**Product**

A pallet inspection gantry station. It stands over its own length of roller conveyor, checks empty wooden Euro pallets as they pass, and has a control desk.

**Who needs it and why**

- A start-up that rents out pallets is opening sorting depots.
- Sorting by eye misses cracked and loose boards, which then fail under a customer's load.
- The first two stations must work in a depot six months after go-ahead.

**What it must do**

- Load each of the five top boards along its length with up to 700 N, set separately for each board.
- Report a board that is missing or gives way.
- Clear loose chips off the deck before the test, and push back raised nails.
- Handle 180 pallets an hour.

**What it must fit**

- EPAL pallet: 1200 x 800 x 144 mm, 25 kg, running lengthwise. Top boards are 22 mm thick and 145 or 100 mm wide, centred at 0, ±165 and ±327.5 mm.
- Neighbouring conveyors: roller tops at 550 mm.
- Supply: 400 V three-phase, 1,300 W at most; air at 6 bar.
- The site's safety fence with its gate switch, and the line's ready and reject signals.

**Limits**

- 3.0 m along the line; 2.8 m across, with the desk and its doors shut.
- 1,000 kg with a pallet aboard.
- Indoors, two shifts a day, among wood dust, splinters and nails.

**Safety**

- Nothing may drop when air or power fails.
- Anyone working under a raised part needs a mechanical lock.
- After a stop, nothing moves until someone restarts it on purpose.

**Volume and cost**

- 12 stations a year.
- Build cost of at most €35,000 each.

The designer's answer:

**What 180 pallets an hour and 700 N ask for**

At 180 an hour each pallet has 20 s. If one pallet enters, is tested and leaves before the next, it travels 2,700 + 1,200 = 3,900 mm. At 0.246 m/s that takes 15.8 s and leaves 4.2 s for everything that stops it.

Five boards at 700 N push up on the test gear with 3,500 N. The pallet weighs only 245 N, so the machine must press it down and supply the reaction itself.

**Rolling along the boards, not poking them**

Vertical plungers are the simplest test, but the pallet must stop for each spot. After 1.2 s for lowering and raising the head, 3.0 s remain. At 0.8 s a spot, that is three spots per board, and a crack between them passes.

I choose a wheel for each board, on a trailing lever. It rolls the board's length while the pallet moves. Lowering, pressing, releasing and raising take about 2.0 s, so the cycle is 17.8 s, or 202 pallets an hour.

**Where the cylinder pushes the lever**

The wheel sits 120 mm from the pivot, and the cylinder's pin 95 mm out and 53 mm up. With the wheel on the deck, the cylinder's arm is 108 mm and the wheel's is 111 mm. So 700 N at the wheel needs 716 N, which a 50 mm bore gives at 3.65 bar. At 6 bar it gives 1,178 N.

A pin halfway along would need about 1,400 N, beyond that cylinder, and would load the pivot shaft with 700 N per lever. Placed almost over the wheel, it leaves the 25 mm shaft only tens of newtons per lever.

With the head down, the wheels start 46 mm above the deck and can sink about 37 mm below it. That is well past a 22 mm board, so a missing one shows clearly on the travel sensor along each cylinder. Each cylinder has its own regulator.

The beam above takes five thrusts of 716 N over 1,446 mm. Its 101.6 x 76.2 x 6.35 mm tube sees 942 N m / 48,500 mm³ = 19 MPa.

**A heavy head that air pulls down**

A fixed head would have to let each pallet drive in under its rollers, nails first. Mine lifts 80 mm. Two 152 mm rollers, ahead of and behind the wheels, hold the pallet down and press nails in.

Servo screws could lift it, but they cost more and hold a position, while this job needs a force. Two 63 x 80 mm air cylinders give it directly. At 6 bar they push up with 2 x 1,870 N against a head estimated at 2,420 N.

Downward, a regulator at 3.5 bar gives 2 x 2,803 mm² x 0.35 MPa = 1,962 N. With the head's weight that makes 4,382 N. Less the wheels' 3,500 N, 882 N is left for the rollers.

Four ball bushes, 452 mm apart in height, guide the head on two 30 mm rods. On a level deck, the worst case is the head standing on one roller: (2,420 x 262 + 1,962 x 300) / 452 / 2 = 1,350 N per bush. I estimate 1,520 N with the head's off-centre mass, against a rating of 1,570 N. At the full 6 bar the same sum gives 1,820 N, so the regulator is locked. A deck that is higher at an outer board adds 4,382 x 327.5 / 452 / 2 = 1,590 N crosswise, about 2,090 N with the 1,350 N. That is too much: larger bushes and rods are needed.

**Moving the pallet**

Eighteen rollers, 82.55 mm in diameter, are linked by 17 short chain loops. Motorised rollers would save the chains but cost more. The 150.8 mm pitch is 9.5 chain pitches, so a loop over 15-tooth sprockets has 34 links and needs no cranked link.

A 75 N m gearmotor drives the fourth roller. If the loaded pallet resists with a tenth of 4,627 N, the rollers need 463 N x 41.3 mm = 19 N m. One roller lies straight under the test wheels. With the nearest one 79 mm upstream, the pallet's front end would tip about it: 3,500 N x 79 mm = 277 N m against 882 N x 184 mm + 245 N x 449 mm = 272 N m. As that end comes in, the roller under the wheels takes their 3,500 N alone. At mid-span its tube sees 3,500 x 954 / 4 / 14,390 = 58 MPa, against about 180 MPa for S235 in reversed bending, as the tube turns.

An 80 N m gearmotor turns both upper rollers at the same surface speed, so a nail is rolled in, not pushed over. An acetal rider takes up their chain.

**Cleaning without another motor**

A powered brush would need a third drive. The two motors already take about 920 W / 0.75 = 1,230 W, and the controls 48 W, so the 1,300 W is spent. Two hinged brooms lie on the deck by their own weight instead, in a shallow V, and hold chips back while the pallet runs on. Side by side, they would leave a strip up to 11 mm wide at the middle. So the far one sits 30 mm nearer the middle, and they overlap there by about 19 mm. It also sits 180 mm upstream, on a longer arm: within 170 mm it would strike the other as it swings up. A separate 1.2 m cleaning section would break the 3.0 m limit, so the brooms share the conveyor, on their own portal 436 mm upstream.

**Standing on the floor**

A common floor frame would make alignment easy. Its extra 8.8 m of 101.6 mm tube at 19 kg/m adds 167 kg and takes the estimated 850 kg past 1,000. So the gantry has one cross beam, and the conveyor and portal have levelling feet. The desk stands with its 1,000 mm side along the line; turned endwise, it would make the station over 3.0 m wide.

**Made without tooling**

Twelve a year and a six-month start rule out castings. Plates are laser-cut, covers folded, and frames sawn from stock tube and welded. Bearings, cylinders, chains and gearmotors come from catalogues.

Welding pulls bearing seats out of true, and that shapes the rollers. Conveyor hubs are pressed in, and sprocket heads are welded at the rim, away from their seats. The upper rollers are welded oversize in S355 and S235, then shell and journals are ground in one holding.

For two shifts in dust, conveyor rollers and test wheels have sealed ball bearings, and upper rollers have flange units with grease nipples.

**Stopping, holding and locking**

A check valve sits directly in each lift cylinder's lower port, so a cut tube cannot drop the head. Without power, a spring puts the lift valve in its raising position. Resting the other way, it would open the check valves and pull the head down while the air drains. For work underneath, two hand latches slide 16 mm pins under the side plates, 6.6 mm below their raised edge. The stop button or the fence gate opens a safety relay, which drops both contactors and the air. It needs a reset, and then Start on the panel.

**Cables, assembly and service**

The head's cables leave the desk's back and climb a tray on the near post. An energy chain takes them and ten air tubes to the head.

The gantry base goes down first, then the conveyor. The head is built on a bench and lowered between the posts, and its rods are bolted where the bushes put them. Top channel, portal, desk and air unit follow. Open slots in the side plates let an upper roller out through the plates' ends.

**Check against the brief**

- Up to 700 N per board, set separately: missed on the last 30 mm at each end of a board; met between them, at 3.65 bar of 6, with a roller under the wheels. Does the buyer accept the last 30 mm untested, where a cross board backs each board?
- Missing or yielding board: met for travel; the alarm threshold is to be tested.
- Chips and raised nails: to be tested. The brooms overlap at the middle, and the rollers have 882 N.
- 180 an hour: met by calculation, 202.
- Pallet, 550 mm roller height, gate switch and line signals: met, with 830 mm between the guides for 800 mm, roller tops at 550 mm and a socket each for gate and line.
- 400 V and air at 6 bar: met; the drives are for 400 V, and 6 bar lifts 3,740 N against 2,420 N. 1,300 W: to be tested; with both motors at full load it is about 1,280 W before the inverters' losses, though the conveyor needs only 19 of its 75 N m. The 20 W left won't cover those losses, so the inverters must cap the motors' power.
- Length and width: met, 2.70 m and 2.51 m.
- 1,000 kg: met on an estimate of 850 kg, or 875 kg if the pallet is added.
- Two shifts in dust: wear to be tested.
- No drop, mechanical lock: met in the layout for the head when air or power fails or a tube is cut, with two 5 kN latches for its 2,420 N; missed for the five test levers, which only friction in their cylinders holds up once the air is dumped. Each lever needs a return spring that outpulls its own weight and the piston rod's; it has to be sized, and the regulators set higher to match. The levers, and a broom swung up by hand, also lack a lock: each needs a pin.
- Deliberate restart: met in the layout; to be proved on the first station.
- First two in six months: not shown; delivery and build times have to be scheduled. Stock parts and untooled processes serve it.
- €35,000: not costed. Air instead of servos, chained rollers and cut plate serve it.

Weak spots: the guide bushes are too small for an uneven deck. A single latch left in while the head comes down would put 4,382 x 730 / 452 / 2 = 3,540 N on each, so the latches need switches that bar lowering. The conveyor chains have no take-up, so a worn loop is replaced. The head's roller nips are open, so the station may run only inside its fence.

I have yet to put the lever springs, lock pins, larger bushes and rods, and latch switches into the model that follows. They hold up its release.

design.py (build123d, millimetres) builds the pieces and their assembly, and ends with product, the parts list, where each made piece names the folder of its shop programs. Its other words: bodies: what moves as one, the first standing still; joins: how the copies of a body hold; joints: a tree, each at 0 in the pose drawn; stops: copies that meet at the end of a range; loops: pins that close a linkage; couples: gears, screws, belts and cables; cables: drawn only; order: each copy with the way it comes from, and how far; show: about six seconds of the product at work; stands: false if it is held, hung or bolted down; mounted: what a wall, door or bench holds; carries: the load of its use; yearly: how many are made in a year; spec: the ratings, loads, sizes and flows of such a product; drives: what moves each axis; tools: tool points with their payload. Part 1 of 5:

FILE: design.py
"""Pallet inspection gantry station: roller conveyor, lifting test head, brooms, control desk and air unit.

X runs along the conveyor (pallets travel toward -X), Y across it; the origin is on the floor under the gantry.
"""
import math
from collections import defaultdict
from contextlib import contextmanager

from build123d import *


# Stock sheet and plate: the nearest inch gauges
T2, T3, T5, T6, T10, T13 = 1.9, 3.04, 4.76, 6.35, 9.53, 12.7
LEAD_IN, TUBE_WALL, FORK_PLAY = 0.8, 3, 0.25
TIGHT, LIGHT, HUB_TIGHT = 0.02, 0.01, 0.05  # press fits of ball bearings in N7 and M7 seats, and of hubs
BUSH_TIGHT = 0.04  # bushes are sold this much larger than their H7 seats
PITCH = {4: 0.7, 5: 0.8, 6: 1, 8: 1.25, 10: 1.5, 12: 1.75, 16: 2}
CLEAR = {4: 4.5, 5: 5.5, 6: 6.6, 8: 9, 10: 11, 12: 13.5, 16: 17}
HEXAGON = {4: 7, 5: 8, 6: 10, 8: 13, 10: 16, 12: 18, 16: 24}
SHOULDER_SCREWS = {12: (10, 16, 18, 8), 16: (12, 18, 24, 10)}  # thread and its length, head and its height
THIN_NUT, EARTH_WASHER, STUD_FOOT, SWITCH_NUT, CLINCH_D = 8, (11, 6.4, 1), 1, (29, 22, 6), 8.7
LOCK_WASHERS, LOCK_WASHER_T = {10: (16.6, 10.7), 12: (19.5, 13)}, 2
WASHER, DOWEL = (24, 13, 2.5), (8, 24)  # ISO 7089 M12, ISO 2338

# EPAL pallet
PALLET_L, PALLET_W, PALLET_H, BOARD_T, PALLET_X = 1200, 800, 144, 22, 282
BOARD_WIDE, BOARD_NARROW = 145, 100
BOARD_YS = (-327.5, -165, 0, 165, 327.5)

# ISO 606 10B-1 roller chain
CHAIN_PITCH, CHAIN_ROLLER, CHAIN_PLATE, CHAIN_INNER, CHAIN_PIN, TOOTH_W = 15.875, 10.16, 14.7, 9.65, (5.08, 19.6), 9.1

# Conveyor
CONVEYOR_X, CONVEYOR_L, CONVEYOR_TOP = 376, 2700, 550  # puts a roller under the test wheels
RAIL_H, RAIL_W, RAIL_Z, NEAR_WEB, FAR_WEB = 88.9, 44.45, 445, -450, 530
RAIL_TOP, RAIL_GAUGE = RAIL_Z + RAIL_H, 20  # gauge: web to the flanges' holes
ROLLERS, ROLLER_TEETH, ROLLER_PITCH, DRIVEN = 18, 15, 9.5 * CHAIN_PITCH, 14
ROLLER_D = 82.55
ROLLER_Z = CONVEYOR_TOP - ROLLER_D / 2
ROLLER_XS = [(k - (ROLLERS - 1) / 2) * ROLLER_PITCH for k in range(ROLLERS)]
ROLLER_BEARING = (20, 47, 14)  # 6204-2RS
HUB_GAP, HUB_L, HUB_RIM, HUB_RIM_D, HUB_SPIGOT, HUB_BORE, HUB_SEAT = 5, 22, 3, 80, 77.5, 40, 15
HEAD_L, HEAD_D, CHAIN_ROWS = 62, 57, (487, 513)  # twin sprocket head; each row has room for a connecting link on both sides
ROLLER_L = FAR_WEB - NEAR_WEB - 2 * HUB_GAP - HUB_RIM - HEAD_L
AXLE_D, AXLE_SEAT, AXLE_THREAD, STUB_COLLAR, STUB_THREAD = 25.4, HUB_GAP + HUB_SEAT, 20, 27, 24
AXLE_FIT, AXLE_FLOAT = ROLLER_BEARING[0] - 0.02, 1  # g6: the standing axle slides in its bearings, and its shoulders stay clear of them
AXLE_SPACER, DRIVE_COLLAR, DRIVE_SEAT, MOTOR_PLATE_H = (AXLE_D, 20.5), (38.1, 3), 62, 152
TRESTLE_XS = (-1200, 0, 1200)
LEG_W, LEG_DEEP, LEG_HEAD, LEG_SHOULDER, LEG_NECK, LEG_Z, LEG_BOLTS = 70, 35, 300, 412, 342, 96, (-110, 110)
FOOT_PLATE_W, FOOT_PLATE_T, FOOT_D, FOOT_LUG, FOOT_TOP = 38.1, 15.875, 96, 68, 110
TIE, TIE_Z = 38.1, 133
GUIDE_Y, GUIDE_TOP, GUIDE_H, GUIDE_W, FLARE_L, FLARE_W = 415, 590, 37, 34, 140, 60
GUIDE_HOLE, GUIDE_ARM_END = 21, 335
INFEED_GUIDE_L, OUTFEED_GUIDE_L = 1430, 1260
GUIDES = {"Infeed guide": ((CONVEYOR_L - INFEED_GUIDE_L) / 2, INFEED_GUIDE_L), "Outfeed guide": ((OUTFEED_GUIDE_L - CONVEYOR_L) / 2, OUTFEED_GUIDE_L)}
GUIDE_ARM_XS = [x + s * (length / 2 - GUIDE_ARM_END) for x, length in GUIDES.values() for s in (-1, 1)]
GUIDE_ARM_L, GUIDE_ARM_W, GUIDE_BLOCK, GUIDE_ARM_Z = 100, 36, 38.1, GUIDE_TOP - T5 - T10
GUARD_XS, GUARD_BLOCK, COVER_L, COVER_Y = (260, 600, 1010), 34.925, 280, 635
GUARD_END, GUARD_LEAD, GUARD_HANDLE, GUARD_HANDLE_AT = CONVEYOR_L / 2 - 2, (30, 5), (90, 20, 50), (295, 525)
COMB_Y, COMB_L, COMB_H, COMB_PAD = 465, 1306, 58, 25
TROUGH_X, TROUGH_Y, TROUGH_H, TROUGH_TAB = ROLLER_XS[-5], 468, 105, 700
TROUGH_BOLTS = [TROUGH_X + x for x in (-300, 300)]
EYE_XS, EYE_REACH, EYE_Z, EYE_BOLTS, EYE_BOLT_Z = [k * ROLLER_PITCH for k in (1, -2, -5)], 72, 440, (-11, 11), 28
PULSE_DROP, PULSE_GAP, BARREL_L, BARREL_HOLE = 40, 1.5, 70, 12.5  # the pulse sensor faces the last roller's free teeth

# Hollow-shaft gearmotors: bore 30 H7 with a DIN 6885 key
GEAR_CASE_R, GEAR_W, MOTOR_AXIS = 70, 120, 116
HOLLOW_FROM, HOLLOW_TO, HOLLOW_D, HOLLOW_BORE, SLIP = 50, 182, 45, 30, 0.03
MOTOR_KEY, MOTOR_KEY_AT, SPROCKET_KEY = (8, 7, 50, 4), 100, (10, 8, 32, 5)  # width, height, length, depth in the shaft
HEAD_MOTOR_L, CONVEYOR_MOTOR_L, TERMINAL_BOX, END_WASHER_D = 320, 360, (79, 175), 42
TORQUE_POST, TORQUE_BUSH, TORQUE_SLEEVE, TORQUE_EYE_D = (31.75, CLEAR[10], 30), (25, 16, 24), (16, 10.2, 28), 40
HEAD_TORQUE_EYE, CONVEYOR_TORQUE_EYE = (-145, 0, T10 + TORQUE_POST[2]), (0, -115, TORQUE_POST[2])  # where each torque arm's bush sits on its post

# Gantry
POST, POST_Y, POST_Z, POST_TOP = 101.6, 872, 340, 1452
POST_FOOT, POST_BOLTS, CAP_BOLTS = (304, 114), (240, 64), (-24, 24)
FENCE_BOLTS, FENCE_HOLE_Y = [(POST / 2, -28, z) for z in (1270, 1385)], 912  # the site's fence is tied to the far post and the top channel
FLOOR_PLATE, ANCHORS, BASE_BEAM_Z = (304, 160), (250, 110), 120
TOP_W, TOP_H, TOP_L, TOP_SCREW_Z = 126, 53, 1854, 38
TRAY_PITCH, WIRE, TRAY_CLAMP = 100, 4, (22, 30)
TOP_TRAY, TOP_TRAY_Y, TOP_TRAY_BOLTS = (100, 44, 16), 80, (-600, 0, 600)  # width, height, hoops
POST_TRAY, POST_TRAY_Z, POST_TRAY_BOLTS = (84, 34, 11), 880, (-350, 350)
SHIELD_Z, SHIELD_H, SHIELD_W, SHIELD_OUT, SHIELD_BOLTS = 1362, 155, 124, 103, (-50, 50)
REGULATOR_YS, REGULATOR, REGULATOR_SCREWS, REGULATOR_AXIS = [-729 + 150 * k for k in range(5)], 40, (-13, 13), 28
VALVE_Y, VALVE_Z, VALVE_BOX, VALVE_SCREWS, VALVE_PITCH = -650, 1561, (74, 160, 76), (130, 50), 18
REDUCER_Z, REDUCER, REDUCER_SCREWS = 640, (40, 50, 60), (-22, 22)  # the lift's regulator behind the near post
REDUCER_PORT, REDUCER_PILOTS = (-20, 12), ((-10, -12), (-30, -12))
HOLDER_L, PILOT_REACH = 35, 19  # holding valves
ROOF_Y, ROOF_L, ROOF_W, ROOF_Z, ROOF_SCREWS = -673, 296, 150, 1711, (-120, -40, 40, 120)

# Energy chain
LINK_PITCH, LINK_H, LINK_W, LINK_BEND, LINK_END, LINK_SCREW, LINK_SCREWS = 46, 30, 80, 30, 44, 32, (-20, 20)
CARRIER_Y, CARRIER_Z, STRAND_LINKS = -865, 1574, 14
CARRIER_X, BOW_W = TOP_W / 2 - LINK_H / 2, LINK_PITCH / math.tan(math.radians(LINK_BEND / 2))
STRAND_X, STRAND_Z = CARRIER_X - BOW_W, CARRIER_Z - (STRAND_LINKS - 2) * LINK_PITCH
CARRIER_BOLT_XS = (-116, -92)

# Head; heights count from the upper rollers' axes
LIFT_STROKE, BITE = 80, 0.3  # the stroke's cushioned end is the down stop: there the rollers hang BITE below a pallet's deck
DRUM_TUBE, DRUM_D = 152.4, 151.8  # the upper rollers as sawn, and as ground
HEAD_Z, PLATE_IN = CONVEYOR_TOP + PALLET_H - BITE + DRUM_D / 2 + LIFT_STROKE, 723
PLATE_OUT, PLATE_W, PLATE_LOW, PLATE_SHOULDER, PLATE_HIGH, PLATE_TOP_W, PLATE_SLOT = PLATE_IN + T13, 700, -80, 154, 517, 140, 40
BEAM_W, BEAM_H, BEAM_Z, BEAM_END = 101.6, 76.2, 455, (168, 88)
BEAM_BOLT_XS, BEAM_BOLT_Z = (-69, 69), 24  # the lower pair goes in from outside, the upper pair from inside
BEAM_DOWEL_XS = (-32, 32)
HOSE_X, HOSE_Z, HOSE_WINDOW, GROMMET, HANGER_YS = -66, 338, (38, 88), 2, (-470, -140, 190)
DRUM_WALL, DRUM_L, DRUM_TEETH, DRUM_X = 7.94, 1230, 18, 16.5 * CHAIN_PITCH
DISC_L, DISC_RIM, DISC_RIM_D, DISC_SPIGOT, DISC_BORE = 28, 4, 144, 136.4, 40
JOURNAL_D, STUB_D, STUB_SHOULDER, SPROCKET_L, SPROCKET_HUB, SPROCKET_GRUB = 35, 43, 20, 30, 70, 10
CENTRE_D, RELIEF, UPPER_CHAIN_Y = 8, (0.3, 2), TOOTH_W / 2 - DRUM_L / 2 - STUB_SHOULDER - SPROCKET_L
RIDER_X, RIDER_D, RIDER_RIB, RIDER_BORE, RIDER_TRAVEL, RIDER_HEAD = 10 * CHAIN_PITCH - DRUM_X, 36, (50.8, 9), 25, (-4, 80), (31.75, 5)  # chain tensioner
RIDER_L = PLATE_IN + UPPER_CHAIN_Y + RIDER_RIB[1] / 2 - FORK_PLAY
TORQUE_BOLTS = [(-71, z) for z in (-48, 48)]  # from the driven roller's axis
UNIT_W, UNIT_BOLTS, UNIT_T, UNIT_RING, UNIT_H, UNIT_GRUB = 117, 92, 16, 46.1, 44.4, 38.5  # UCF207 flange unit
GUARD_Y, GUARD_LOW, GUARD_HIGH, GUARD_SCREW_XS, GUARD_SCREW_Z = -620, -72, 148, (-300, -180, 130, 300), 132
TRAP_SCREW_XS, TRAP_SCREW_Z, GUARD_LIP = (-160, 0, 160), -54, 26
ROD_D, ROD_X, ROD_Z, BUSH_ZS, BUSH_SCREWS, BUSH_AXIS, BUSH_SEAT = 30, 36, 740, (28, 480), 58, 30, 49
ROD_Y, ROD_COLLAR, ROD_COLLAR_Z = PLATE_OUT + BUSH_AXIS, (45, ROD_D, 16), 265
ROD_HOLE = 16  # each rod is bolted down where its bushes put it
LATCH_X, LATCH_Y, LATCH, LATCH_FOOT, LATCH_SCREWS, LATCH_PIN, LATCH_THROW = 93, PLATE_OUT + 10, (30, 54), (56, 5), (43, 34), 16, 22  # service latches
LIFT_X, LIFT_Y, LIFT_ANGLE, LIFT_HOLE, LIFT_BOLT_ZS = -38, 775, (63.5, 101.6, 60), 18.5, (-57, -22)
JUNCTION_Y, JUNCTION_BOX, JUNCTION_SCREWS = -560, (26, 150, 44), (-66, 66)

# ISO 15552 cylinders: bore, stroke, cap square, cap length, body length, screw square, collar, port thread
TEST_CYLINDER = dict(bore=50, stroke=80, side=65, cap=33, body=186, screws=46.5, collar=40, port=13.16)
LIFT_CYLINDER = dict(bore=63, stroke=LIFT_STROKE, side=78, cap=40.5, body=121 + LIFT_STROKE, screws=56.5, collar=45, port=16.66)
ROD_OUT, ROD_THREAD, ROD_EYE, CLEVIS_PIN, CLEVIS_T, ELBOW_AXIS, ELBOW_REACH = 37, 32, 64, 27, 10, 15.5, 23.5
SENSOR_PLUG = (-26, 90, 8.5)  # on a travel sensor
COUPLING_D, COUPLING_L, COUPLING_STUD = 45, 71, 45  # floating couplings on the lift rods
COUPLING_Z = POST_Z + LIFT_CYLINDER["body"] + ROD_OUT + LIFT_STROKE + 10
LIFT_TOP = COUPLING_Z + COUPLING_L + 2 * THIN_NUT  # the nuts on each coupling's stud set the down stop by 5 either way

# Test levers; X and Z count from their shaft
SHAFT_X, SHAFT_D, SHAFT_L, LEVER_SWING = 110, 25, 924, 43.5
SHAFT_FIT = SHAFT_D - 0.06  # f7 in the sintered bushes, once it is chromed
WHEEL_AT, EYE_AT, RIB_AT, RIB_H, FORK_W = (-120, 0), (-95, 53), (-45, 10), 42, 60
FORK_IN = FORK_W - 2 * T6
LEVER_HUB_D, LEVER_HUB_L, LEVER_BUSH, COLLAR_D, COLLAR_L, END_PLAY = 44.45, 84, (25, 32, 20, 39, 3.5), 41.275, 12, 0.3
WHEEL_D, WHEEL_W, WHEEL_BORE, WHEEL_BEARING, CIRCLIP_GROOVE = 60, 36, 23, (12, 28, 8), (29.4, 1.3)  # 6001-2RS, DIN 472
WHEEL_SPACER, EYE_SPACER = (15.875, 12.2), (20.637, 16.5)
EYE_W, CYLINDER_Z = 21, EYE_AT[1] + ROD_EYE + 10 + ROD_OUT
HANGER_Z, LUG = CYLINDER_Z + TEST_CYLINDER["body"] + CLEVIS_PIN, (25.4, 31.75)
LUG_BUSH = (14, 12.02, 30)
ARM, ARM_Z, ARM_END, ARM_BOLT_ZS, SHAFT_BLOCK, BLOCK_TOP = 38.1, -13, (52, 112), (-40, 40), (63.5, 25.4, 76), 28

# Broom portal
PORTAL_X, PORTAL_POST, PORTAL_TOP, PORTAL_BAR, PORTAL_TIE_Z = 436, 50.8, 924, 31.75, 755
BAR_X, BAR_Z = PORTAL_X - (PORTAL_POST - PORTAL_BAR) / 2, PORTAL_TOP - PORTAL_BAR / 2
POST_SLEEVE = (12.7, 8.7, PORTAL_POST - TUBE_WALL)  # keeps the bolts from crushing the post
GUSSET_BOLT_ZS, TIE_END, TIE_BOLTS, TIE_SLOT = (-30, -72), (56, 110), (34, 76), 8
CLAMP, CLAMP_BOLTS, BROOM_ARM, BROOM_ARM_END = (96, 62), (76, 40), (47.625, 38.1), 660
BROOM_Y, BROOM_PIVOT, BROOM_BUSH, BROOM_SWING = 252, (612, 903), (12, 14, 9, 20, 1), 46
BROOM_AHEAD, BROOM_IN, LONG_ARM_SWING = 180, 30, 46.91  # the far broom overlaps the near one, and swings clear of it until its sole meets its arm
BROOMS = {-1: (-BROOM_Y, 0), 1: (BROOM_Y - BROOM_IN, BROOM_AHEAD)}  # place across the lane, and distance upstream
BROOM_STOP, BROOM_STOP_L, BRIDGE_W, BROOM_DROOP = (-57, 52), 100, 30, 3  # a broom lies on the deck by its weight; off it, it sinks BROOM_DROOP degrees onto its stop screw
BROOM_TIP, BROOM_SWEEP, BROOM_L, BROOM_W, BROOM_T, BRISTLE_H = 594, 5.5, 500, 46, 20, 65
SOLE, SOLE_SCREWS, SOLE_Z = (44, 150), (20, 120), CONVEYOR_TOP + PALLET_H + BRISTLE_H + BROOM_T
SWITCH, SWITCH_SCREWS, SWITCH_GAP, SWITCH_SLOT = (40, 26, 12), (-7, 7), 2.5, 7  # it sees the stop screw, and slides back in its slots when that is backed off
SWITCH_X = BROOM_PIVOT[0] + BROOM_STOP[0] - 10 / 2 - SWITCH_GAP - SWITCH[0] / 2

# Desk; Y counts from its back
DESK_AT, DESK_W, DESK_FRONT, DESK_NOSE = (443, -1085, 0), 1000, -363, -468
DESK_HIGH, DESK_LOW, DESK_LIP, DESK_THROAT, OPENING, STILE = 1139, 984, 929, 845, (232, 800), 28
DESK_SLOPE = math.degrees(math.atan2(DESK_HIGH - DESK_LOW, -DESK_NOSE))
PLINTH_H, PLINTH_DEEP, PLINTH_POST, PLINTH_TIER, PLINTH_RIM = 200, 345, 50.8, 98.5, 36
PLINTH_BOLTS = [(x, y) for x in (-400, 400) for y in (-22, 22 - PLINTH_DEEP)]
DOOR_W, DOOR_H, DOOR_T, DOOR_Z, DOOR_GAP, DOOR_SWING, HINGE_D, HINGE_ZS = 484, 620, 20, 525, 2, 150, 12, (300, 750)
SEAL, SEAL_SHUT = 6, 4  # foam, free and squeezed
LOCK_X, LOCK_Z, LOCK_SCREWS, LOCK_THROW, LOCK_ROD = 36, 540, ((-10, -50), (10, 50)), 22, 8
LOCK_AXIS = DOOR_T + SEAL_SHUT + LOCK_ROD / 2 + 0.1
LOCK_GUIDE, LOCK_GUIDE_FOOT, LOCK_GUIDE_STUD, LOCK_GUIDE_BACK = 16, 4.5, 17, 22  # a rod guide stands LOCK_GUIDE_BACK from the sill and the lintel
PANEL, PANEL_CUT, PANEL_AT, DISPLAY = (274, 190), (250, 166), (-260, -236), (196, 118)
STOP_AT, RESET_AT, ISOLATOR_AT, BUTTON_HOLE = (-330, 940), (-300, 860), (-180, 940), 22.3  # on the left side
ISOLATOR_BODY, ISOLATOR_PLATE, ISOLATOR_SCREWS, ISOLATOR_HOLE, PADLOCK, PADLOCK_D = (48, 54), (68, 5), 36, 10, (26, 21), 8
SOCKETS_AT = ((-90, 250), (-50, 250))  # in the back: for the fence's gate switch, and for the line's signals
SWITCH_SEAL, SWITCH_GROOVE = (34, 28, 1), (36, 27, 0.8)
BACKPLATE, BACKPLATE_Z, STANDOFFS, STANDOFF_L = (880, 490), 535, (840, 450), 20
DIN_ZS, DIN_L, DIN_SCREWS = (680, 440), 800, (-380, 0, 380)  # EN 60715 rail
ENTRY_GROMMETS = (4.5, 9, 7, 10, 4.5, 4.5, 4.5, 10, 4.5, 4.5, 4.5, 4.5, 4, 4, 4, 4, 0, 10)  # each grips its own cable; 0 is a blind spare
ENTRY_AT, ENTRY_WAYS, ENTRY_PITCH, ENTRY_SCREWS = (-285, 250), len(ENTRY_GROMMETS), 15, (-147, 147)
RAIL_UNITS = {  # rail, places along it, width, height, depth
    "Breaker": (0, [-330], 72, 90, 72), "Power supply": (0, [-210], 50, 124, 120), "Controller": (0, [-10], 245, 100, 78),
    "Safety relay": (0, [190], 90, 100, 115), "Terminal row": (1, [-300], 186, 60, 48), "Contactor": (1, [-110, -50], 45, 68, 78),
    "Inverter": (1, [90, 220], 72, 145, 135)}

# Air unit under its hood, on the site's fence
HOOD_AT, HOOD_W, HOOD_H, HOOD_DEEP, AIR_AT, AIR_AXIS = (-696, -1085, 837), 400, 390, 140, (0, 185), 44
AIR_STUDS, AIR_FOOT = ((-80, 55), (76, 55)), 8


# ---------------------------------------------------------------- features that many pieces share
X, Y, Z = Vector(1, 0, 0), Vector(0, 1, 0), Vector(0, 0, 1)
UP, DOWN, CUT = (Align.CENTER, Align.CENTER, Align.MIN), (Align.CENTER, Align.CENTER, Align.MAX), Mode.SUBTRACT
SIDES = (-1, 1)


def facing(point, way, x_dir=None):
    return Plane(origin=point, x_dir=x_dir, z_dir=way).location


def corners(a, b):
    return [(i * a / 2, j * b / 2) for i in SIDES for j in SIDES]


def block(xs, ys, zs, mode=Mode.ADD):
    with Locations(tuple(sum(span) / 2 for span in (xs, ys, zs))):
        Box(*(abs(b - a) for a, b in (xs, ys, zs)), mode=mode)


def bosses(points, way, d, length, mode=Mode.ADD):
    with Locations(*[facing(p, way) for p in points]):
        Cylinder(d / 2, length, align=UP, mode=mode)


def holes(points, way, d, depth):
    bosses(points, way, d, depth, CUT)


def tapped(points, way, d, depth):
    """Blind tapped holes, drilled three pitches deeper than their thread."""
    core, drilled = d - PITCH[d], depth + 3 * PITCH[d]
    holes(points, way, d, depth)
    holes(points, way, core, drilled)
    with Locations(*[facing(Vector(p) + way * drilled, way) for p in points]):
        Cone(core / 2, 0, 0.3 * core, align=UP, mode=CUT)


def outline(*points):
    return Face(Wire.make_polygon(points))


def turned(*steps):
    """Half section of a shaft from steps (diameter, length), rising from z = 0."""
    points, z = [(0, 0)], 0
    for d, length in steps:
        points += [(d / 2, z), (d / 2, z + length)]
        z += length
    return Plane.XZ * outline(*points, (0, z))


def end_rims(part):
    rims = part.edges().filter_by(GeomType.CIRCLE).group_by(Axis.Z)
    return rims[0] + rims[-1]


def box_tube(plane, w, h, wall, start, end):
    with BuildPart() as tube:
        with BuildSketch(plane.offset(start)):
            RectangleRounded(w, h, 2 * wall)
            RectangleRounded(w - 2 * wall, h - 2 * wall, wall, mode=CUT)
        extrude(amount=end - start)
    return tube.part


def ring(outside, bore, length, edge=0.0):
    with BuildPart() as piece:
        Cylinder(outside / 2, length, align=UP)
        Hole(bore / 2)
        if edge:
            chamfer(end_rims(piece), edge)
    return piece.part


def drilled_plate(size, t, points, d, corner=5):
    with BuildPart() as plate:
        with BuildSketch():
            RectangleRounded(*size, corner)
            with Locations(*points):
                Circle(d / 2, mode=CUT)
        extrude(amount=t)
    return plate.part


def folded(t, *points, inside=1):
    """Section of a sheet that lies to the left of the points; the bends' inside radius counts in thicknesses."""
    points = [Vector(p) for p in points]
    ways = [(b - a).normalized() for a, b in zip(points, points[1:])]
    edges = [Edge.make_line(points[k], points[k] + Z.cross(ways[k]) * t) for k in (0, -1)]
    for skin in (0, t):
        last = points[0] + Z.cross(ways[0]) * skin
        for corner, a, b in zip(points[1:], ways, ways[1:]):
            radius = (inside + (a.cross(b).Z > 0)) * t
            setback = radius * math.tan(math.radians(a.get_angle(b)) / 2)
            start, end = corner - a * setback + Z.cross(a) * skin, corner + b * setback + Z.cross(b) * skin
            if (start - last).length > 1e-6:
                edges.append(Edge.make_line(last, start))
            edges.append(Edge.make_tangent_arc(start, a, end))
            last = end
        edges.append(Edge.make_line(last, points[-1] + Z.cross(ways[-1]) * skin))
    return Face(Wire.combine(edges)[0])


def flange(a, b, up, t, height, lip=0):
    """Folds a flange toward up on the edge a-b of a sheet's outer face; seen from up, the sheet lies left of a-b. A lip returns inward, or outward if negative."""
    along = Vector(b) - Vector(a)
    path = [(0, 0), (2 * t, 0), (2 * t, height)] + [(2 * t - lip, height)] * bool(lip)
    extrude(Plane(a, along.cross(up), -along) * folded(t, *path), along.length, dir=along.normalized())


# ---------------------------------------------------------------- conveyor
def rail(side):
    """A channel with its web's back on y = 0 and its flanges toward side."""
    with BuildPart() as piece:
        block((-CONVEYOR_L / 2, CONVEYOR_L / 2), (0, side * RAIL_W), (0, RAIL_H))
        block((-CONVEYOR_L / 2, CONVEYOR_L / 2), (side * T5, side * RAIL_W), (T5, RAIL_H - T5), CUT)
        holes([(x, 0, ROLLER_Z - RAIL_Z) for x in ROLLER_XS], Y * side, CLEAR[10], T5)
        holes([(x + dx, side * RAIL_GAUGE, 0) for x in TRESTLE_XS for dx in LEG_BOLTS], Z, CLEAR[8], T5)
    return piece.part


def make_near_rail():
    with BuildPart() as piece:
        add(rail(-1))
        holes([(x, -RAIL_GAUGE, RAIL_H) for x in GUIDE_ARM_XS], -Z, CLEAR[8], T5)
        holes([(x + dx, 0, EYE_Z + EYE_BOLT_Z - RAIL_Z) for x in EYE_XS for dx in EYE_BOLTS], -Y, 4, T5)
    return piece.part


def make_far_rail():
    with BuildPart() as piece:
        add(rail(1))
        holes([(s * x, RAIL_GAUGE, RAIL_H) for x in GUARD_XS for s in SIDES], -Z, CLEAR[8], T5)
        holes([(s * x, RAIL_GAUGE, 0) for x in TROUGH_BOLTS for s in SIDES], Z, 4, T5)
        holes([(ROLLER_XS[DRIVEN], 0, ROLLER_Z - RAIL_Z)], Y, JOURNAL_D + 3, T5)
        holes([(ROLLER_XS[0], 0, ROLLER_Z - RAIL_Z - PULSE_DROP)], Y, BARREL_HOLE, T5)
    return piece.part


def make_leg():
    web, top, relief = LEG_W / 2 - 2 * T5, RAIL_Z - 2 * T5, LEG_NECK - 8
    with BuildPart() as leg:
        with BuildSketch(Plane.XZ):
            Polygon((0, LEG_Z), (web, LEG_Z), (web, relief), (web - 3, relief), (web - 3, LEG_NECK), (LEG_W / 2, LEG_NECK),
                    (LEG_HEAD / 2, LEG_SHOULDER), (LEG_HEAD / 2, top), (0, top), align=None)
            mirror(about=Plane.YZ)
        extrude(amount=T5, dir=Y)
        flange((-LEG_HEAD / 2, 0, top), (LEG_HEAD / 2, 0, top), Y, T5, RAIL_W)
        flange((web, 0, relief), (web, 0, LEG_Z), Y, T5, LEG_DEEP)
        flange((-web, 0, LEG_Z), (-web, 0, relief), Y, T5, LEG_DEEP)
        holes([(x, RAIL_W - RAIL_GAUGE, RAIL_Z) for x in LEG_BOLTS], -Z, CLEAR[8], T5)
    return leg.part


def make_leg_rib():  # carries side loads past the leg's neck
    top = RAIL_Z - T5
    with BuildPart() as rib:
        with BuildSketch(Plane.YZ):
            Polygon((T5, LEG_NECK - 70), (3 * T5, LEG_NECK - 70), (LEG_DEEP, LEG_NECK - 20), (LEG_DEEP, top), (3 * T5, top), (T5, top - 2 * T5), align=None)
        extrude(amount=T5 / 2, both=True)
    return rib.part


def foot_plate(length, width):
    with BuildPart() as plate:
        Box(length, width, FOOT_PLATE_T, align=DOWN)
        Hole(16 / 2)  # M16 for the levelling foot
    return plate.part


def make_leg_plate():
    return foot_plate(LEG_W, FOOT_PLATE_W)


def make_trestle_tie():
    return box_tube(Plane.ZX, TIE, TIE, TUBE_WALL, NEAR_WEB - RAIL_W + T5, FAR_WEB + RAIL_W - T5)


def make_roller_tube():
    with BuildPart() as tube:
        add(ring(ROLLER_D, ROLLER_D - 2 * TUBE_WALL, ROLLER_L))
        holes([(0, 0, 0), (0, 0, ROLLER_L - HUB_L)], Z, HUB_SPIGOT, HUB_L)  # seats of the hub and the sprocket head
        chamfer(end_rims(tube).sort_by(SortBy.RADIUS)[:2], 0.3)
    return tube.part


def make_roller_hub():
    """Pressed into its tube, so that no weld pulls the bearing's seat."""
    with BuildPart() as hub:
        revolve(turned((HUB_RIM_D, HUB_RIM), (HUB_SPIGOT + HUB_TIGHT, HUB_L - HUB_RIM)), Axis.Z)
        Hole(HUB_BORE / 2)
        holes([(0, 0, 0)], Z, ROLLER_BEARING[1] - LIGHT, HUB_SEAT)  # M7 seat of a 6204
        chamfer(end_rims(hub), LEAD_IN)
    return hub.part


def make_roller_axle():
    seat, length = (AXLE_FIT, AXLE_SEAT + AXLE_FLOAT), FAR_WEB - NEAR_WEB
    with BuildPart() as axle:
        revolve(turned(seat, (AXLE_D, length - 2 * seat[1]), seat), Axis.Z)
        chamfer(end_rims(axle), LEAD_IN)
        tapped([(0, 0, 0)], Z, 10, AXLE_THREAD)
        tapped([(0, 0, length)], -Z, 10, AXLE_THREAD)
    return axle.part


def make_stub_axle():
    with BuildPart() as axle:
        revolve(turned((STUB_COLLAR, AXLE_SEAT - ROLLER_BEARING[2]), (AXLE_FIT, ROLLER_BEARING[2] + 2)), Axis.Z)
        chamfer(end_rims(axle), LEAD_IN)
        Hole(10 / 2)
    return axle.part


def keyway(key, shaft_d, z):
    width, _, length, depth = key
    with BuildSketch(Plane((shaft_d / 2, 0, z), Z, X), mode=Mode.PRIVATE) as slot:
        SlotOverall(length, width)
    extrude(slot.sketch, depth, dir=-X, mode=CUT)


MOTOR_SEAT, DRIVE_FLANGE = (HOLLOW_BORE - SLIP, HOLLOW_TO - HOLLOW_FROM - 2), DRIVE_SEAT + HUB_GAP + RAIL_W + T13


def make_drive_stub():
    """Keyed and pressed into the driven roller. It runs in a UCF207 on the motor plate, and the gearmotor hangs on its end."""
    journal = DRIVE_FLANGE + HOLLOW_FROM - DRIVE_SEAT - DRIVE_COLLAR[1]
    with BuildPart() as stub:
        revolve(turned((JOURNAL_D + HUB_TIGHT, DRIVE_SEAT), DRIVE_COLLAR, (JOURNAL_D - SLIP, journal), MOTOR_SEAT), Axis.Z)
        chamfer(end_rims(stub), LEAD_IN)
        keyway(SPROCKET_KEY, JOURNAL_D + HUB_TIGHT, DRIVE_SEAT / 2)
        keyway(MOTOR_KEY, HOLLOW_BORE, DRIVE_FLANGE + MOTOR_KEY_AT)
        tapped([(0, 0, DRIVE_FLANGE + HOLLOW_FROM + MOTOR_SEAT[1])], -Z, 10, STUB_THREAD)
    return stub.part


def make_axle_spacer():
    return ring(*AXLE_SPACER, AXLE_SEAT - ROLLER_BEARING[2] - FORK_PLAY)


def make_end_washer():
    return ring(END_WASHER_D, CLEAR[10], T5)


def make_motor_plate():
    with BuildPart() as plate:
        add(drilled_plate((MOTOR_PLATE_H, COVER_L - 8), T13, corners(UNIT_BOLTS, UNIT_BOLTS), 12))  # takes a UCF207, and shuts the guard's back under the motor cover
        Hole(JOURNAL_D / 2 + 8)  # the driven roller tilts out through it
        holes([CONVEYOR_TORQUE_EYE[:2]], Z, 10, T13)
    return plate.part


def make_torque_post():
    return ring(*TORQUE_POST)


def guard_line(reach=1.0):
    """Both ends lead in: the flare, and the joint between the guards."""
    (lead, back), kink = GUARD_LEAD, GUARD_END - FLARE_L
    return [(1 + lead - reach * lead, GUIDE_Y + reach * back), (1 + lead, GUIDE_Y), (kink, GUIDE_Y), (kink + reach * FLARE_L, GUIDE_Y + reach * FLARE_W)]


def make_guard_face():
    """Guides the pallet's far side, unbroken through the flare."""
    with BuildPart() as face:
        extrude(folded(T3, *guard_line()), GUIDE_H / 2, both=True)
    return face.part


def make_guard_handle():
    span, wide, high = GUARD_HANDLE
    with BuildPart() as handle:
        extrude(Plane.XZ * folded(T3, (span / 2, 0), (span / 2, high), (-span / 2, high), (-span / 2, 0)), wide / 2, both=True)
    return handle.part


def chain_guard(motor_cover):
    """Covers the chains, and is welded behind its face."""
    outer, end, edge = FAR_WEB + RAIL_W - 2 * T3, GUARD_END, [(x, y + T3 / 2) for x, y in guard_line()]
    cover = (ROLLER_XS[DRIVEN] - COVER_L / 2, ROLLER_XS[DRIVEN] + COVER_L / 2)
    with BuildPart() as guard:
        extrude(outline(*edge, (end, outer), (1, outer)), T3, dir=-Z)
        extrude(folded(T3, *guard_line(1.1)), T3, dir=-Z, mode=CUT)
        for a, b in ((1, cover[0] - 4), (cover[1] + 4, end)) if motor_cover else ((1, end),):
            flange((a, outer), (b, outer), -Z, T3, GUIDE_TOP - RAIL_TOP - 1)
        flange((end, outer - 2), (end, GUIDE_Y + FLARE_W + 8), -Z, T3, GUIDE_TOP - RAIL_TOP - 1)
        if motor_cover:
            block((cover[0] - 4, cover[1] + 4), (outer - 2, outer), (-T3, 0), CUT)  # bend reliefs
            block(cover, (outer - 2, COVER_Y), (-T3, 0))
        holes([(x, FAR_WEB + RAIL_GAUGE, 0) for x in GUARD_XS], -Z, CLEAR[8], T3)
    return guard.part


def make_infeed_guard():
    return chain_guard(True)


def make_outfeed_guard():
    with BuildPart() as guard:
        add(chain_guard(False))
        mirror(about=Plane.YZ, mode=Mode.REPLACE)
    return guard.part


def make_guard_comb():
    """Hangs from a guard by welded pads, and shuts the trough's notches above the rollers."""
    with BuildPart() as comb:
        with BuildSketch(Plane.XZ):
            Polygon((1, -COMB_H), (COMB_L, -COMB_H), (COMB_L, -T3), (1, -T3), align=None)
            with Locations((TROUGH_X, -T3)), GridLocations(2 * ROLLER_PITCH, 0, 5, 1):
                Rectangle(COMB_PAD, 2 * T3)
            with Locations((TROUGH_X, ROLLER_Z + T3 - GUIDE_TOP)), GridLocations(ROLLER_PITCH, 0, ROLLERS // 2, 1):
                Circle(ROLLER_D / 2 + 3, mode=CUT)
        extrude(amount=T3 / 2, both=True)
    return comb.part


def spacer_block(side, height):
    with BuildPart() as piece:
        Box(side, side, height, align=UP)
        Hole(CLEAR[8] / 2)
    return piece.part


def make_guard_spacer():
    return spacer_block(GUARD_BLOCK, GUIDE_TOP - T3 - RAIL_TOP)


def make_infeed_trough():
    """Shuts the chains in from below, from the lane and at the conveyor's end."""
    reach, end = FAR_WEB - TROUGH_Y, CONVEYOR_L / 2 - 2 * T2
    with BuildPart() as trough:
        extrude(Plane.YZ.offset(1) * folded(T2, (0, TROUGH_H), (0, -T2), (reach - 2, -T2)), end - 1, dir=X)
        block((TROUGH_X - TROUGH_TAB / 2, TROUGH_X + TROUGH_TAB / 2), (reach - 2, reach + 2 * RAIL_GAUGE), (-T2, 0))
        with BuildSketch(Plane.XZ):  # a notch for each roller's sprocket head
            with Locations((TROUGH_X, ROLLER_Z - RAIL_Z + TROUGH_H / 2)), GridLocations(ROLLER_PITCH, 0, ROLLERS // 2, 1):
                SlotCenterToCenter(TROUGH_H, HEAD_D + 7, rotation=90)
        extrude(amount=T2, dir=Y, mode=CUT)
        flange((end, 0, TROUGH_H), (end, 0, T2), Y, T2, reach - 2)
        holes([(x, reach + RAIL_GAUGE, 0) for x in TROUGH_BOLTS], -Z, CLEAR[4], T2)
    return trough.part


def make_outfeed_trough():
    with BuildPart() as trough:
        add(make_infeed_trough())
        mirror(about=Plane.YZ, mode=Mode.REPLACE)
    return trough.part


def guide_line(length, flare=1.0):
    kink = length / 2 - FLARE_L
    return [(kink + flare * FLARE_L, -flare * FLARE_W), (kink, 0), (-kink, 0), (-kink - flare * FLARE_L, -flare * FLARE_W)]


def guide_face(length):
    with BuildPart() as face:
        extrude(folded(T5, *guide_line(length)), GUIDE_H, dir=-Z)
    return face.part


def side_guide(length):
    """The top, welded behind the face: an angle that runs unbroken through both flares."""
    line = guide_line(length, 0.95)
    with BuildPart() as guide:
        extrude(outline(*[(x, y - T5 / 2) for x, y in line], *[(x, y - GUIDE_W) for x, y in reversed(line)]), T5, dir=-Z)
        add(guide_face(length), mode=CUT)
        holes([(s * (length / 2 - GUIDE_ARM_END), -GUIDE_HOLE, 0) for s in SIDES], -Z, CLEAR[8], T5)
    return guide.part


def make_infeed_guide_face():
    return guide_face(INFEED_GUIDE_L)


def make_outfeed_guide_face():
    return guide_face(OUTFEED_GUIDE_L)


def make_infeed_guide():
    return side_guide(INFEED_GUIDE_L)


def make_outfeed_guide():
    return side_guide(OUTFEED_GUIDE_L)


def make_guide_arm():
    with BuildPart() as arm:
        with BuildSketch():
            with Locations((0, 13 - GUIDE_ARM_L / 2)):
                RectangleRounded(GUIDE_ARM_W, GUIDE_ARM_L, 4)
            Circle(8 / 2, mode=CUT)
            with Locations((0, -42)):
                SlotCenterToCenter(30, 10, rotation=90, mode=CUT)  # sets the lane's width
        extrude(amount=T10)
    return arm.part


def make_guide_block():
    return spacer_block(GUIDE_BLOCK, GUIDE_ARM_Z - RAIL_TOP)


def make_photocell_bracket():
    with BuildPart() as bracket:
        extrude(Plane.YZ * folded(T5, (0, EYE_BOLT_Z + 10), (0, 0), (EYE_REACH + 18, 0)), 20, both=True)
        holes([(x, 0, EYE_BOLT_Z) for x in EYE_BOLTS], Y, CLEAR[4], T5)
        holes([(0, EYE_REACH, 0)], Z, BARREL_HOLE, T5)
    return bracket.part


# ---------------------------------------------------------------- gantry
def make_floor_plate():
    with BuildPart() as plate:
        add(drilled_plate(FLOOR_PLATE, T13, corners(*ANCHORS), CLEAR[12], 10))
        Hole(CLEAR[12] / 2)  # vents the leg
    return plate.part


def make_base_leg():
    with BuildPart() as leg:
        add(box_tube(Plane.XY, POST, POST, T6, T13, POST_Z - T13))
        holes([(0, -POST / 2, BASE_BEAM_Z)], Y, CLEAR[8], T6)  # vents the beam
    return leg.part


def make_base_beam():
    return box_tube(Plane.ZX, BEAM_H, BEAM_H, T5, POST / 2 - POST_Y, POST_Y - POST / 2)


def make_base_cap():
    """Carries a post and, on its tongue, a lift cylinder (ISO 15552 rear face)."""
    with BuildPart() as plate:
        with BuildSketch():
            RectangleRounded(*POST_FOOT, 5)
            with Locations((LIFT_X, LIFT_Y - POST_Y)):
                RectangleRounded(150, 96, 8)
                Circle(LIFT_CYLINDER["collar"] / 2 + 1.5, mode=CUT)
                with GridLocations(LIFT_CYLINDER["screws"], LIFT_CYLINDER["screws"], 2, 2):
                    Circle(CLEAR[8] / 2, mode=CUT)
            with GridLocations(*POST_BOLTS, 2, 2):
                Circle(12 / 2, mode=CUT)
        extrude(amount=T13 / 2, both=True)
    return plate.part


def make_post_foot():
    return drilled_plate(POST_FOOT, T13, corners(*POST_BOLTS) + [(0, 0)], CLEAR[12])


def gantry_post():
    with BuildPart() as post:
        add(box_tube(Plane.XY, POST, POST, T6, POST_Z + T13, POST_TOP - T13))
        holes([(POST / 2, y, PORTAL_TIE_Z + z) for y, z in corners(*TIE_BOLTS)], -X, 6, T6)
    return post.part


def make_far_post():
    with BuildPart() as post:
        add(gantry_post())
        holes(FENCE_BOLTS, -X, 8, T6)
    return post.part


def make_near_post():
    with BuildPart() as post:
        add(gantry_post())
        holes([(0, -POST / 2, POST_TRAY_Z + z) for z in POST_TRAY_BOLTS], Y, 6, T6)
        holes([(-POST / 2, 0, SHIELD_Z + z) for z in SHIELD_BOLTS], X, 6, T6)
        holes([(-POST / 2, 0, REDUCER_Z + z) for z in REDUCER_SCREWS], X, 4, T6)
    return post.part


def make_post_cap():
    return drilled_plate((POST, POST), T13, [(x, 0) for x in CAP_BOLTS], 10, 2 * T6)


def make_rod_lug():
    """Carries a guide rod and, on its ear, a service latch; its tail passes behind the lift rod."""
    front, reach, latch = LATCH_Y - ROD_Y, POST_Y - POST / 2 - ROD_Y, LATCH_X - ROD_X
    ear, (tail, heel) = latch + LATCH_FOOT[0] / 2 + 3, [s * (POST / 2 - 2 * T6) - ROD_X for s in SIDES]
    with BuildPart() as lug:
        with BuildSketch():
            Polygon((-22, front), (ear, front), (ear, front + LATCH[1]), (heel, reach), (tail, reach), (tail, 40), (-38, 37), (-38, 0), align=None)
            Circle(ROD_HOLE / 2, mode=CUT)
            with Locations((latch, front + LATCH[1] / 2)), GridLocations(*LATCH_SCREWS, 2, 2):
                Circle(5 / 2, mode=CUT)
        extrude(amount=T13 / 2, both=True)
    return lug.part


def make_top_channel():
    half = TOP_W / 2
    with BuildPart() as channel:
        extrude(Plane.XZ * folded(T5, (-half, TOP_H), (-half, 0), (half, 0), (half, TOP_H)), TOP_L / 2, both=True)
        holes([(x, s * POST_Y, 0) for x in CAP_BOLTS for s in SIDES], Z, CLEAR[10], T5)
        holes([(ROD_X, s * ROD_Y, 0) for s in SIDES], Z, ROD_HOLE, T5)
        holes([(-half, FENCE_HOLE_Y, TOP_SCREW_Z)], X, CLEAR[10], TOP_W)
        holes([(0, TOP_TRAY_Y + y, 0) for y in TOP_TRAY_BOLTS], Z, CLEAR[6], T5)
        holes([(half, y + dy, TOP_SCREW_Z) for y in REGULATOR_YS for dy in REGULATOR_SCREWS], -X, 4, T5)
        holes([(half, CARRIER_Y + y, TOP_SCREW_Z) for y in LINK_SCREWS], -X, 4, T5)
        holes([(-half, ROOF_Y + y, TOP_SCREW_Z) for y in ROOF_SCREWS], X, 4, T5)
    return channel.part


def make_tray_clamp():
    return drilled_plate(TRAY_CLAMP, T5, [(0, 0)], CLEAR[6], 3)


def make_valve_hood():
    high, middle = ROOF_Z - POST_TOP, VALVE_Z + VALVE_BOX[2] / 2 - POST_TOP
    with BuildPart() as hood:
        extrude(Plane.XZ * folded(T3, (ROOF_W, high), (0, high), (0, 12)), ROOF_L / 2, both=True)
        fillet(hood.edges().filter_by(Axis.Z).group_by(Axis.X)[-1], 5)
        holes([(0, y, TOP_SCREW_Z) for y in ROOF_SCREWS], X, CLEAR[4], T3)
        holes([(0, VALVE_Y - ROOF_Y + y, middle + z) for y, z in corners(*VALVE_SCREWS)], X, CLEAR[5], T3)
    return hood.part


def make_carrier_plate():
    upper = CARRIER_Z - LINK_SCREW - POST_TOP
    with BuildPart() as plate:
        with BuildSketch(Plane.YZ):
            with Locations((0, (upper + TOP_SCREW_Z) / 2)):
                RectangleRounded(LINK_W + 10, upper - TOP_SCREW_Z + 52, 3)
            for z, d in ((TOP_SCREW_Z, 4), (upper, 5)):
                with Locations(*[(y, z) for y in LINK_SCREWS]):
                    Circle(CLEAR[d] / 2, mode=CUT)
        extrude(amount=T3)
    return plate.part


def make_carrier_bracket():
    """Takes the energy chain's moving end along with the head."""
    back, reach = STRAND_X - LINK_H / 2 - T6, CARRIER_Y + PLATE_OUT
    with BuildPart() as bracket:
        extrude(folded(T6, (CARRIER_BOLT_XS[1] + 12, 0), (back, 0), (back, reach - LINK_W / 2), inside=1.4), 20, both=True)
        holes([(x, 0, 0) for x in CARRIER_BOLT_XS], -Y, CLEAR[6], T6)
        holes([(back, reach + y, 0) for y in LINK_SCREWS], X, CLEAR[5], T6)
    return bracket.part


def make_cable_shield():
    with BuildPart() as shield:
        extrude(folded(T3, (-T3, 15), (-T3, -SHIELD_OUT), (SHIELD_W, -SHIELD_OUT)), SHIELD_H / 2, both=True)
        holes([(0, 0, z) for z in SHIELD_BOLTS], -X, CLEAR[6], T3)
    return shield.part


# ---------------------------------------------------------------- head
def make_far_side_plate():
    with BuildPart() as plate:
        with BuildSketch() as plan:
            Polygon((0, PLATE_LOW), (PLATE_W / 2, PLATE_LOW), (PLATE_W / 2, PLATE_SHOULDER), (PLATE_TOP_W / 2, PLATE_HIGH), (0, PLATE_HIGH), align=None)
            fillet(plan.vertices().filter_by(lambda v: v.X > 1), 5)
            with Locations((PLATE_W / 2, 0)):
                SlotCenterToCenter(PLATE_W - 2 * DRUM_X, PLATE_SLOT, mode=CUT)  # lets a roller out endways
            mirror(about=Plane.YZ)
        extrude(amount=T13, dir=Z)
        holes([(s * DRUM_X + x, y) for s in SIDES for x, y in corners(UNIT_BOLTS, UNIT_BOLTS)], Z, 12, T13)
        holes([(x, BEAM_Z - BEAM_BOLT_Z) for x in BEAM_BOLT_XS], Z, CLEAR[10], T13)
        holes([(x, BEAM_Z + BEAM_BOLT_Z) for x in BEAM_BOLT_XS], Z, 10, T13)
        holes([(x, BEAM_Z) for x in BEAM_DOWEL_XS], Z, DOWEL[0], T13)
        holes([(SHAFT_X, ARM_Z + y) for y in ARM_BOLT_ZS] + [(LIFT_X, y) for y in LIFT_BOLT_ZS], Z, CLEAR[10], T13)
        holes([(ROD_X + x, z + y) for z in BUSH_ZS for x, y in corners(BUSH_SCREWS, BUSH_SCREWS)], Z, 6, T13)
    return plate.part


def make_near_side_plate():
    low, high = RIDER_TRAVEL
    with BuildPart() as plate:
        add(make_far_side_plate())
        with BuildSketch():
            with Locations((HOSE_X, HOSE_Z)):
                SlotOverall(HOSE_WINDOW[1], HOSE_WINDOW[0], rotation=90)
            with Locations((RIDER_X, RIDER_Z + (low + high) / 2)):
                SlotCenterToCenter(high - low, CLEAR[12], rotation=90)  # takes up the chain
        extrude(amount=T13, mode=CUT)
        holes([(x - DRUM_X, y) for x, y in TORQUE_BOLTS], Z, 10, T13)
        holes([(x, GUARD_SCREW_Z) for x in GUARD_SCREW_XS], Z, CLEAR[6], T13)
        holes([(x, STRAND_Z - LINK_SCREW - HEAD_Z) for x in CARRIER_BOLT_XS], Z, 6, T13)
    return plate.part


def make_torque_bracket():
    """Bridges the near side plate's slot, and holds the head gearmotor's torque arm; its origin lies on the roller's axis."""
    (x, y), eye, rim = TORQUE_BOLTS[1], HEAD_TORQUE_EYE[0], 17
    with BuildPart() as bracket:
        with BuildSketch() as plan:
            Polygon((x + rim, -y - rim), (x + rim, y + rim), (x - rim, y + rim), (eye - rim, rim), (eye - rim, -rim), (x - rim, -y - rim), align=None)
            fillet(plan.vertices(), 5)
        extrude(amount=T10)
        holes(TORQUE_BOLTS, Z, CLEAR[10], T10)
        holes([HEAD_TORQUE_EYE[:2]], Z, 10, T10)
    return bracket.part


def make_tensioner_stud():
    length = RIDER_L + 2 * FORK_PLAY
    with BuildPart() as stud:
        revolve(Pos(0, 0, -length - RIDER_HEAD[1]) * turned(RIDER_HEAD, (RIDER_BORE - 0.2, length)), Axis.Z)
        chamfer(end_rims(stud), LEAD_IN)
        tapped([(0, 0, 0)], -Z, 10, AXLE_THREAD)
    return stud.part


def make_chain_rider():
    """Its rib lifts the head chain's slack strand by the rollers."""
    with BuildPart() as rider:
        revolve(turned(RIDER_RIB, (RIDER_D, RIDER_L - RIDER_RIB[1])), Axis.Z)
        chamfer(end_rims(rider), LEAD_IN)
        Hole(RIDER_BORE / 2)
    return rider.part


def make_head_beam():
    with BuildPart() as beam:
        add(box_tube(Plane.ZX, BEAM_H, BEAM_W, T6, T13 - PLATE_IN, PLATE_IN - T13))
        holes([(-BEAM_W / 2, JUNCTION_Y + y, 0) for y in JUNCTION_SCREWS], X, 4, T6)
    return beam.part


def make_beam_end():
    with BuildPart() as plate:
        add(drilled_plate(BEAM_END, T13, [(x, 0) for x in BEAM_DOWEL_XS], DOWEL[0]))
        holes([(x, -BEAM_BOLT_Z) for x in BEAM_BOLT_XS], Z, 10, T13)
        holes([(x, BEAM_BOLT_Z) for x in BEAM_BOLT_XS], Z, CLEAR[10], T13)
    return plate.part


def make_cylinder_lug():
    with BuildPart() as lug:
        block((-LUG[0] / 2, LUG[0] / 2), (-LUG[1] / 2, LUG[1] / 2), (-14, BEAM_Z - BEAM_H / 2 - HANGER_Z))
        holes([(0, -LUG[1] / 2, 0)], Y, LUG_BUSH[0], LUG[1])  # H7, bushed for the pin of an ISO 15552 MP2 clevis
    return lug.part


def make_hose_hanger():
    top = BEAM_Z - BEAM_H / 2 - HOSE_Z
    with BuildPart() as hanger:
        with BuildSketch():
            Polygon((-26, -52), (26, -52), (26, 40), (60, top - 12), (60, top), (26, top), (-26, 50), align=None)
            SlotOverall(HOSE_WINDOW[1], HOSE_WINDOW[0], rotation=90, mode=CUT)
        extrude(amount=T6)
    return hanger.part


def make_lift_bracket():
    reach, high, wide = LIFT_ANGLE
    with BuildPart() as bracket:
        extrude(Plane.YZ * outline((0, 0), (reach, 0), (reach, T13), (T13, T13), (T13, high), (0, high)), wide / 2, both=True)
        holes([(0, LIFT_Y - PLATE_OUT, 0)], Z, LIFT_HOLE, T13)
        holes([(0, 0, HEAD_Z + z - LIFT_TOP) for z in LIFT_BOLT_ZS], Y, 10, T13)
    return bracket.part


# An upper roller is welded up oversize. It is too long for the lathe, so its shell, journals and motor seat are then ground in one holding between centres
def make_upper_roller_tube():
    return ring(DRUM_D, DRUM_TUBE - 2 * DRUM_WALL, DRUM_L - 2 * DISC_RIM)


def make_upper_roller_disc():
    with BuildPart() as disc:
        revolve(turned((DISC_SPIGOT, DISC_L - DISC_RIM), (DISC_RIM_D, DISC_RIM)), Axis.Z)
        Hole(DISC_BORE / 2)
        chamfer(end_rims(disc), LEAD_IN)
        holes([(DISC_SPIGOT / 3, 0, 0)], Z, CLEAR[6], DISC_L)  # weld vent
    return disc.part


STUB_ROOT = [(DISC_BORE - SLIP, DISC_L), (STUB_D, STUB_SHOULDER)]
JOURNAL_L = PLATE_IN - DRUM_L / 2 - STUB_SHOULDER

MOTOR_FLANGE, MOTOR_JOURNAL = DISC_L + STUB_SHOULDER + JOURNAL_L + T13, (JOURNAL_D - SLIP, JOURNAL_L + T13 + HOLLOW_FROM)
SPROCKET_KEY_AT = DISC_L + STUB_SHOULDER + 3 + SPROCKET_KEY[2] / 2


def ground(d, length):
    """The steps of a ground seat, with a relief for the wheel at its shoulder."""
    deep, wide = RELIEF
    return (d - 2 * deep, wide), (d, length - wide)


def make_plain_stub():
    with BuildPart() as stub:
        revolve(turned(*STUB_ROOT, *ground(JOURNAL_D - SLIP, JOURNAL_L)), Axis.Z)  # h8 in the UCF207
        chamfer(end_rims(stub), LEAD_IN)
        with Locations(facing((0, 0, DISC_L + STUB_SHOULDER + JOURNAL_L), -Z)):
            Cone(CENTRE_D / 2, 0, CENTRE_D / 2 * math.sqrt(3), align=UP, mode=CUT)  # 60 degree centre
    return stub.part


def make_sprocket_stub():
    with BuildPart() as stub:
        add(make_plain_stub())
        keyway(SPROCKET_KEY, JOURNAL_D, SPROCKET_KEY_AT)
    return stub.part


def make_motor_stub():
    with BuildPart() as stub:
        revolve(turned(*STUB_ROOT, *ground(*MOTOR_JOURNAL), *ground(*MOTOR_SEAT)), Axis.Z)
        chamfer(end_rims(stub), LEAD_IN)
        keyway(SPROCKET_KEY, JOURNAL_D, SPROCKET_KEY_AT)
        keyway(MOTOR_KEY, HOLLOW_BORE, MOTOR_FLANGE + MOTOR_KEY_AT)
        tapped([(0, 0, MOTOR_FLANGE + HOLLOW_FROM + MOTOR_SEAT[1])], -Z, 10, STUB_THREAD)
    return stub.part


def make_head_chain_guard():
    half, top, deep = PLATE_W / 2 - 2 * T2, GUARD_HIGH - 2 * T2, PLATE_IN + GUARD_Y
    wall = deep - 0.5
    with BuildPart() as guard:
        with BuildSketch():
            Polygon((-half, GUARD_LOW), (half, GUARD_LOW), (half, top), (-half, top), align=None)
            with Locations((-DRUM_X, GUARD_LOW), (DRUM_X, GUARD_LOW)):
                SlotCenterToCenter(-2 * GUARD_LOW, STUB_D + 21, rotation=90, mode=CUT)
            with Locations((SHAFT_X, GUARD_LOW)):
                RectangleRounded(ARM + 6, 2 * (ARM_Z - GUARD_LOW) + ARM + 6, 4, mode=CUT)
        extrude(amount=T2)
        flange((half, GUARD_LOW), (half, top), Z, T2, wall, lip=GUARD_LIP)
        flange((-half, top), (-half, GUARD_LOW), Z, T2, wall, lip=GUARD_LIP)
        for s in SIDES:  # the end lips stand only behind and below the side plate's slots, and keep fingers out
            block((0, s * PLATE_W / 2), (PLATE_SLOT / 2, top), (wall - 2 * T2, wall), CUT)
            block((s * (half + T2), s * PLATE_W / 2), (PLATE_SLOT / 2 + 3, top), (wall - 2 * T2, wall))
        flange((half, top), (-half, top), Z, T2, deep, lip=28)
        holes([(x, GUARD_SCREW_Z, deep) for x in GUARD_SCREW_XS], -Z, CLINCH_D, T2)  # M6 clinch nuts
        holes([(x, TRAP_SCREW_Z) for x in TRAP_SCREW_XS], Z, CLINCH_D, T2)
    return guard.part


def make_chain_guard_floor():
    """Shuts the guard from below; its origin lies on the guard's lower edge."""
    with BuildPart() as floor:
        path = (0.5 - PLATE_IN - GUARD_Y, -2 * T2), (T2, -2 * T2), (T2, ARM_Z - ARM / 2 - 3 - GUARD_LOW)
        extrude(Plane.YZ * folded(T2, *path), PLATE_W / 2, both=True)
        holes([(x, 0, TRAP_SCREW_Z - GUARD_LOW) for x in TRAP_SCREW_XS], Y, CLEAR[6], T2)
    return floor.part


def make_lever_shaft():
    with BuildPart() as shaft:
        Cylinder(SHAFT_FIT / 2, SHAFT_L, align=UP)
    return shaft.part


def make_shaft_block():
    wide, thick, high = SHAFT_BLOCK
    with BuildPart() as piece:
        block((-wide / 2, wide / 2), (-thick / 2, thick / 2), (BLOCK_TOP - high, BLOCK_TOP))
        holes([(0, -thick / 2, 0)], Y, SHAFT_D, thick)
        holes([(0, 0, 0)], Z, 8, high)
    return piece.part


def make_shaft_arm():
    return box_tube(Plane.ZX, ARM, ARM, TUBE_WALL, SHAFT_L / 2 + 1, PLATE_IN - T13)


def make_arm_end():
    return drilled_plate(ARM_END, T13, [(0, y) for y in ARM_BOLT_ZS], 10)


def make_lever_cheek():
    boss = LEVER_HUB_D / 2 + 7
    with BuildPart() as cheek:
        with BuildSketch():
            with BuildLine():
                ThreePointArc((0, boss), (boss, 0), (0, -boss))
                ThreePointArc((0, -boss), (-60, -30), (-122, -24))  # belly
                ThreePointArc((-122, -24), (-146, -8), (-148, 20))  # nose
                Line((-148, 20), (-112, 66))
                ThreePointArc((-112, 66), (-95, 75), (-77, 65))
                ThreePointArc((-77, 65), (-44, 37), (0, boss))  # hollow back
            make_face()
            Circle(LEVER_HUB_D / 2 + 0.2, mode=CUT)
        extrude(amount=T6, dir=Z)
        holes([WHEEL_AT], Z, 12, T6)
        holes([EYE_AT], Z, 16, T6)
    return cheek.part


def make_lever_rib():
    with BuildPart() as rib:
        Box(T6, FORK_IN, RIB_H)
    return rib.part


def make_lever_hub():
    return ring(LEVER_HUB_D, LEVER_BUSH[1], LEVER_HUB_L, 0.5)  # H7 seat of the sintered bushes


def make_set_collar():
    with BuildPart() as collar:
        add(ring(COLLAR_D, SHAFT_D, COLLAR_L, 0.5))
        holes([(0, 0, COLLAR_L / 2)], X, 6, COLLAR_D)
    return collar.part


def make_test_wheel():
    _, seat, width = WHEEL_BEARING
    with BuildPart() as wheel:
        Cylinder(WHEEL_D / 2, WHEEL_W)
        Hole(WHEEL_BORE / 2)
        holes([(0, 0, -width)], Z, seat - TIGHT, WHEEL_W)  # N7 seat of two 6001s
        chamfer(end_rims(wheel), 1)
        holes([(0, 0, width)], Z, *CIRCLIP_GROOVE)
    return wheel.part


def make_wheel_spacer():
    return ring(*WHEEL_SPACER, FORK_IN / 2 - WHEEL_BEARING[2] - FORK_PLAY)


def make_eye_spacer():
    return ring(*EYE_SPACER, (FORK_IN - EYE_W) / 2 - FORK_PLAY)


# ---------------------------------------------------------------- broom portal
def make_portal_post():
    with BuildPart() as post:
        add(box_tube(Plane.XY, PORTAL_POST, PORTAL_POST, TUBE_WALL, LEG_Z, PORTAL_TOP - T3))
        holes([(-PORTAL_POST / 2, 0, PORTAL_TOP + z) for z in GUSSET_BOLT_ZS], X, CLEAR[8], TUBE_WALL)
        holes([(PORTAL_POST / 2, 0, PORTAL_TOP + z) for z in GUSSET_BOLT_ZS], -X, CLEAR[12], TUBE_WALL)
    return post.part


def make_post_sleeve():
    return ring(*POST_SLEEVE)
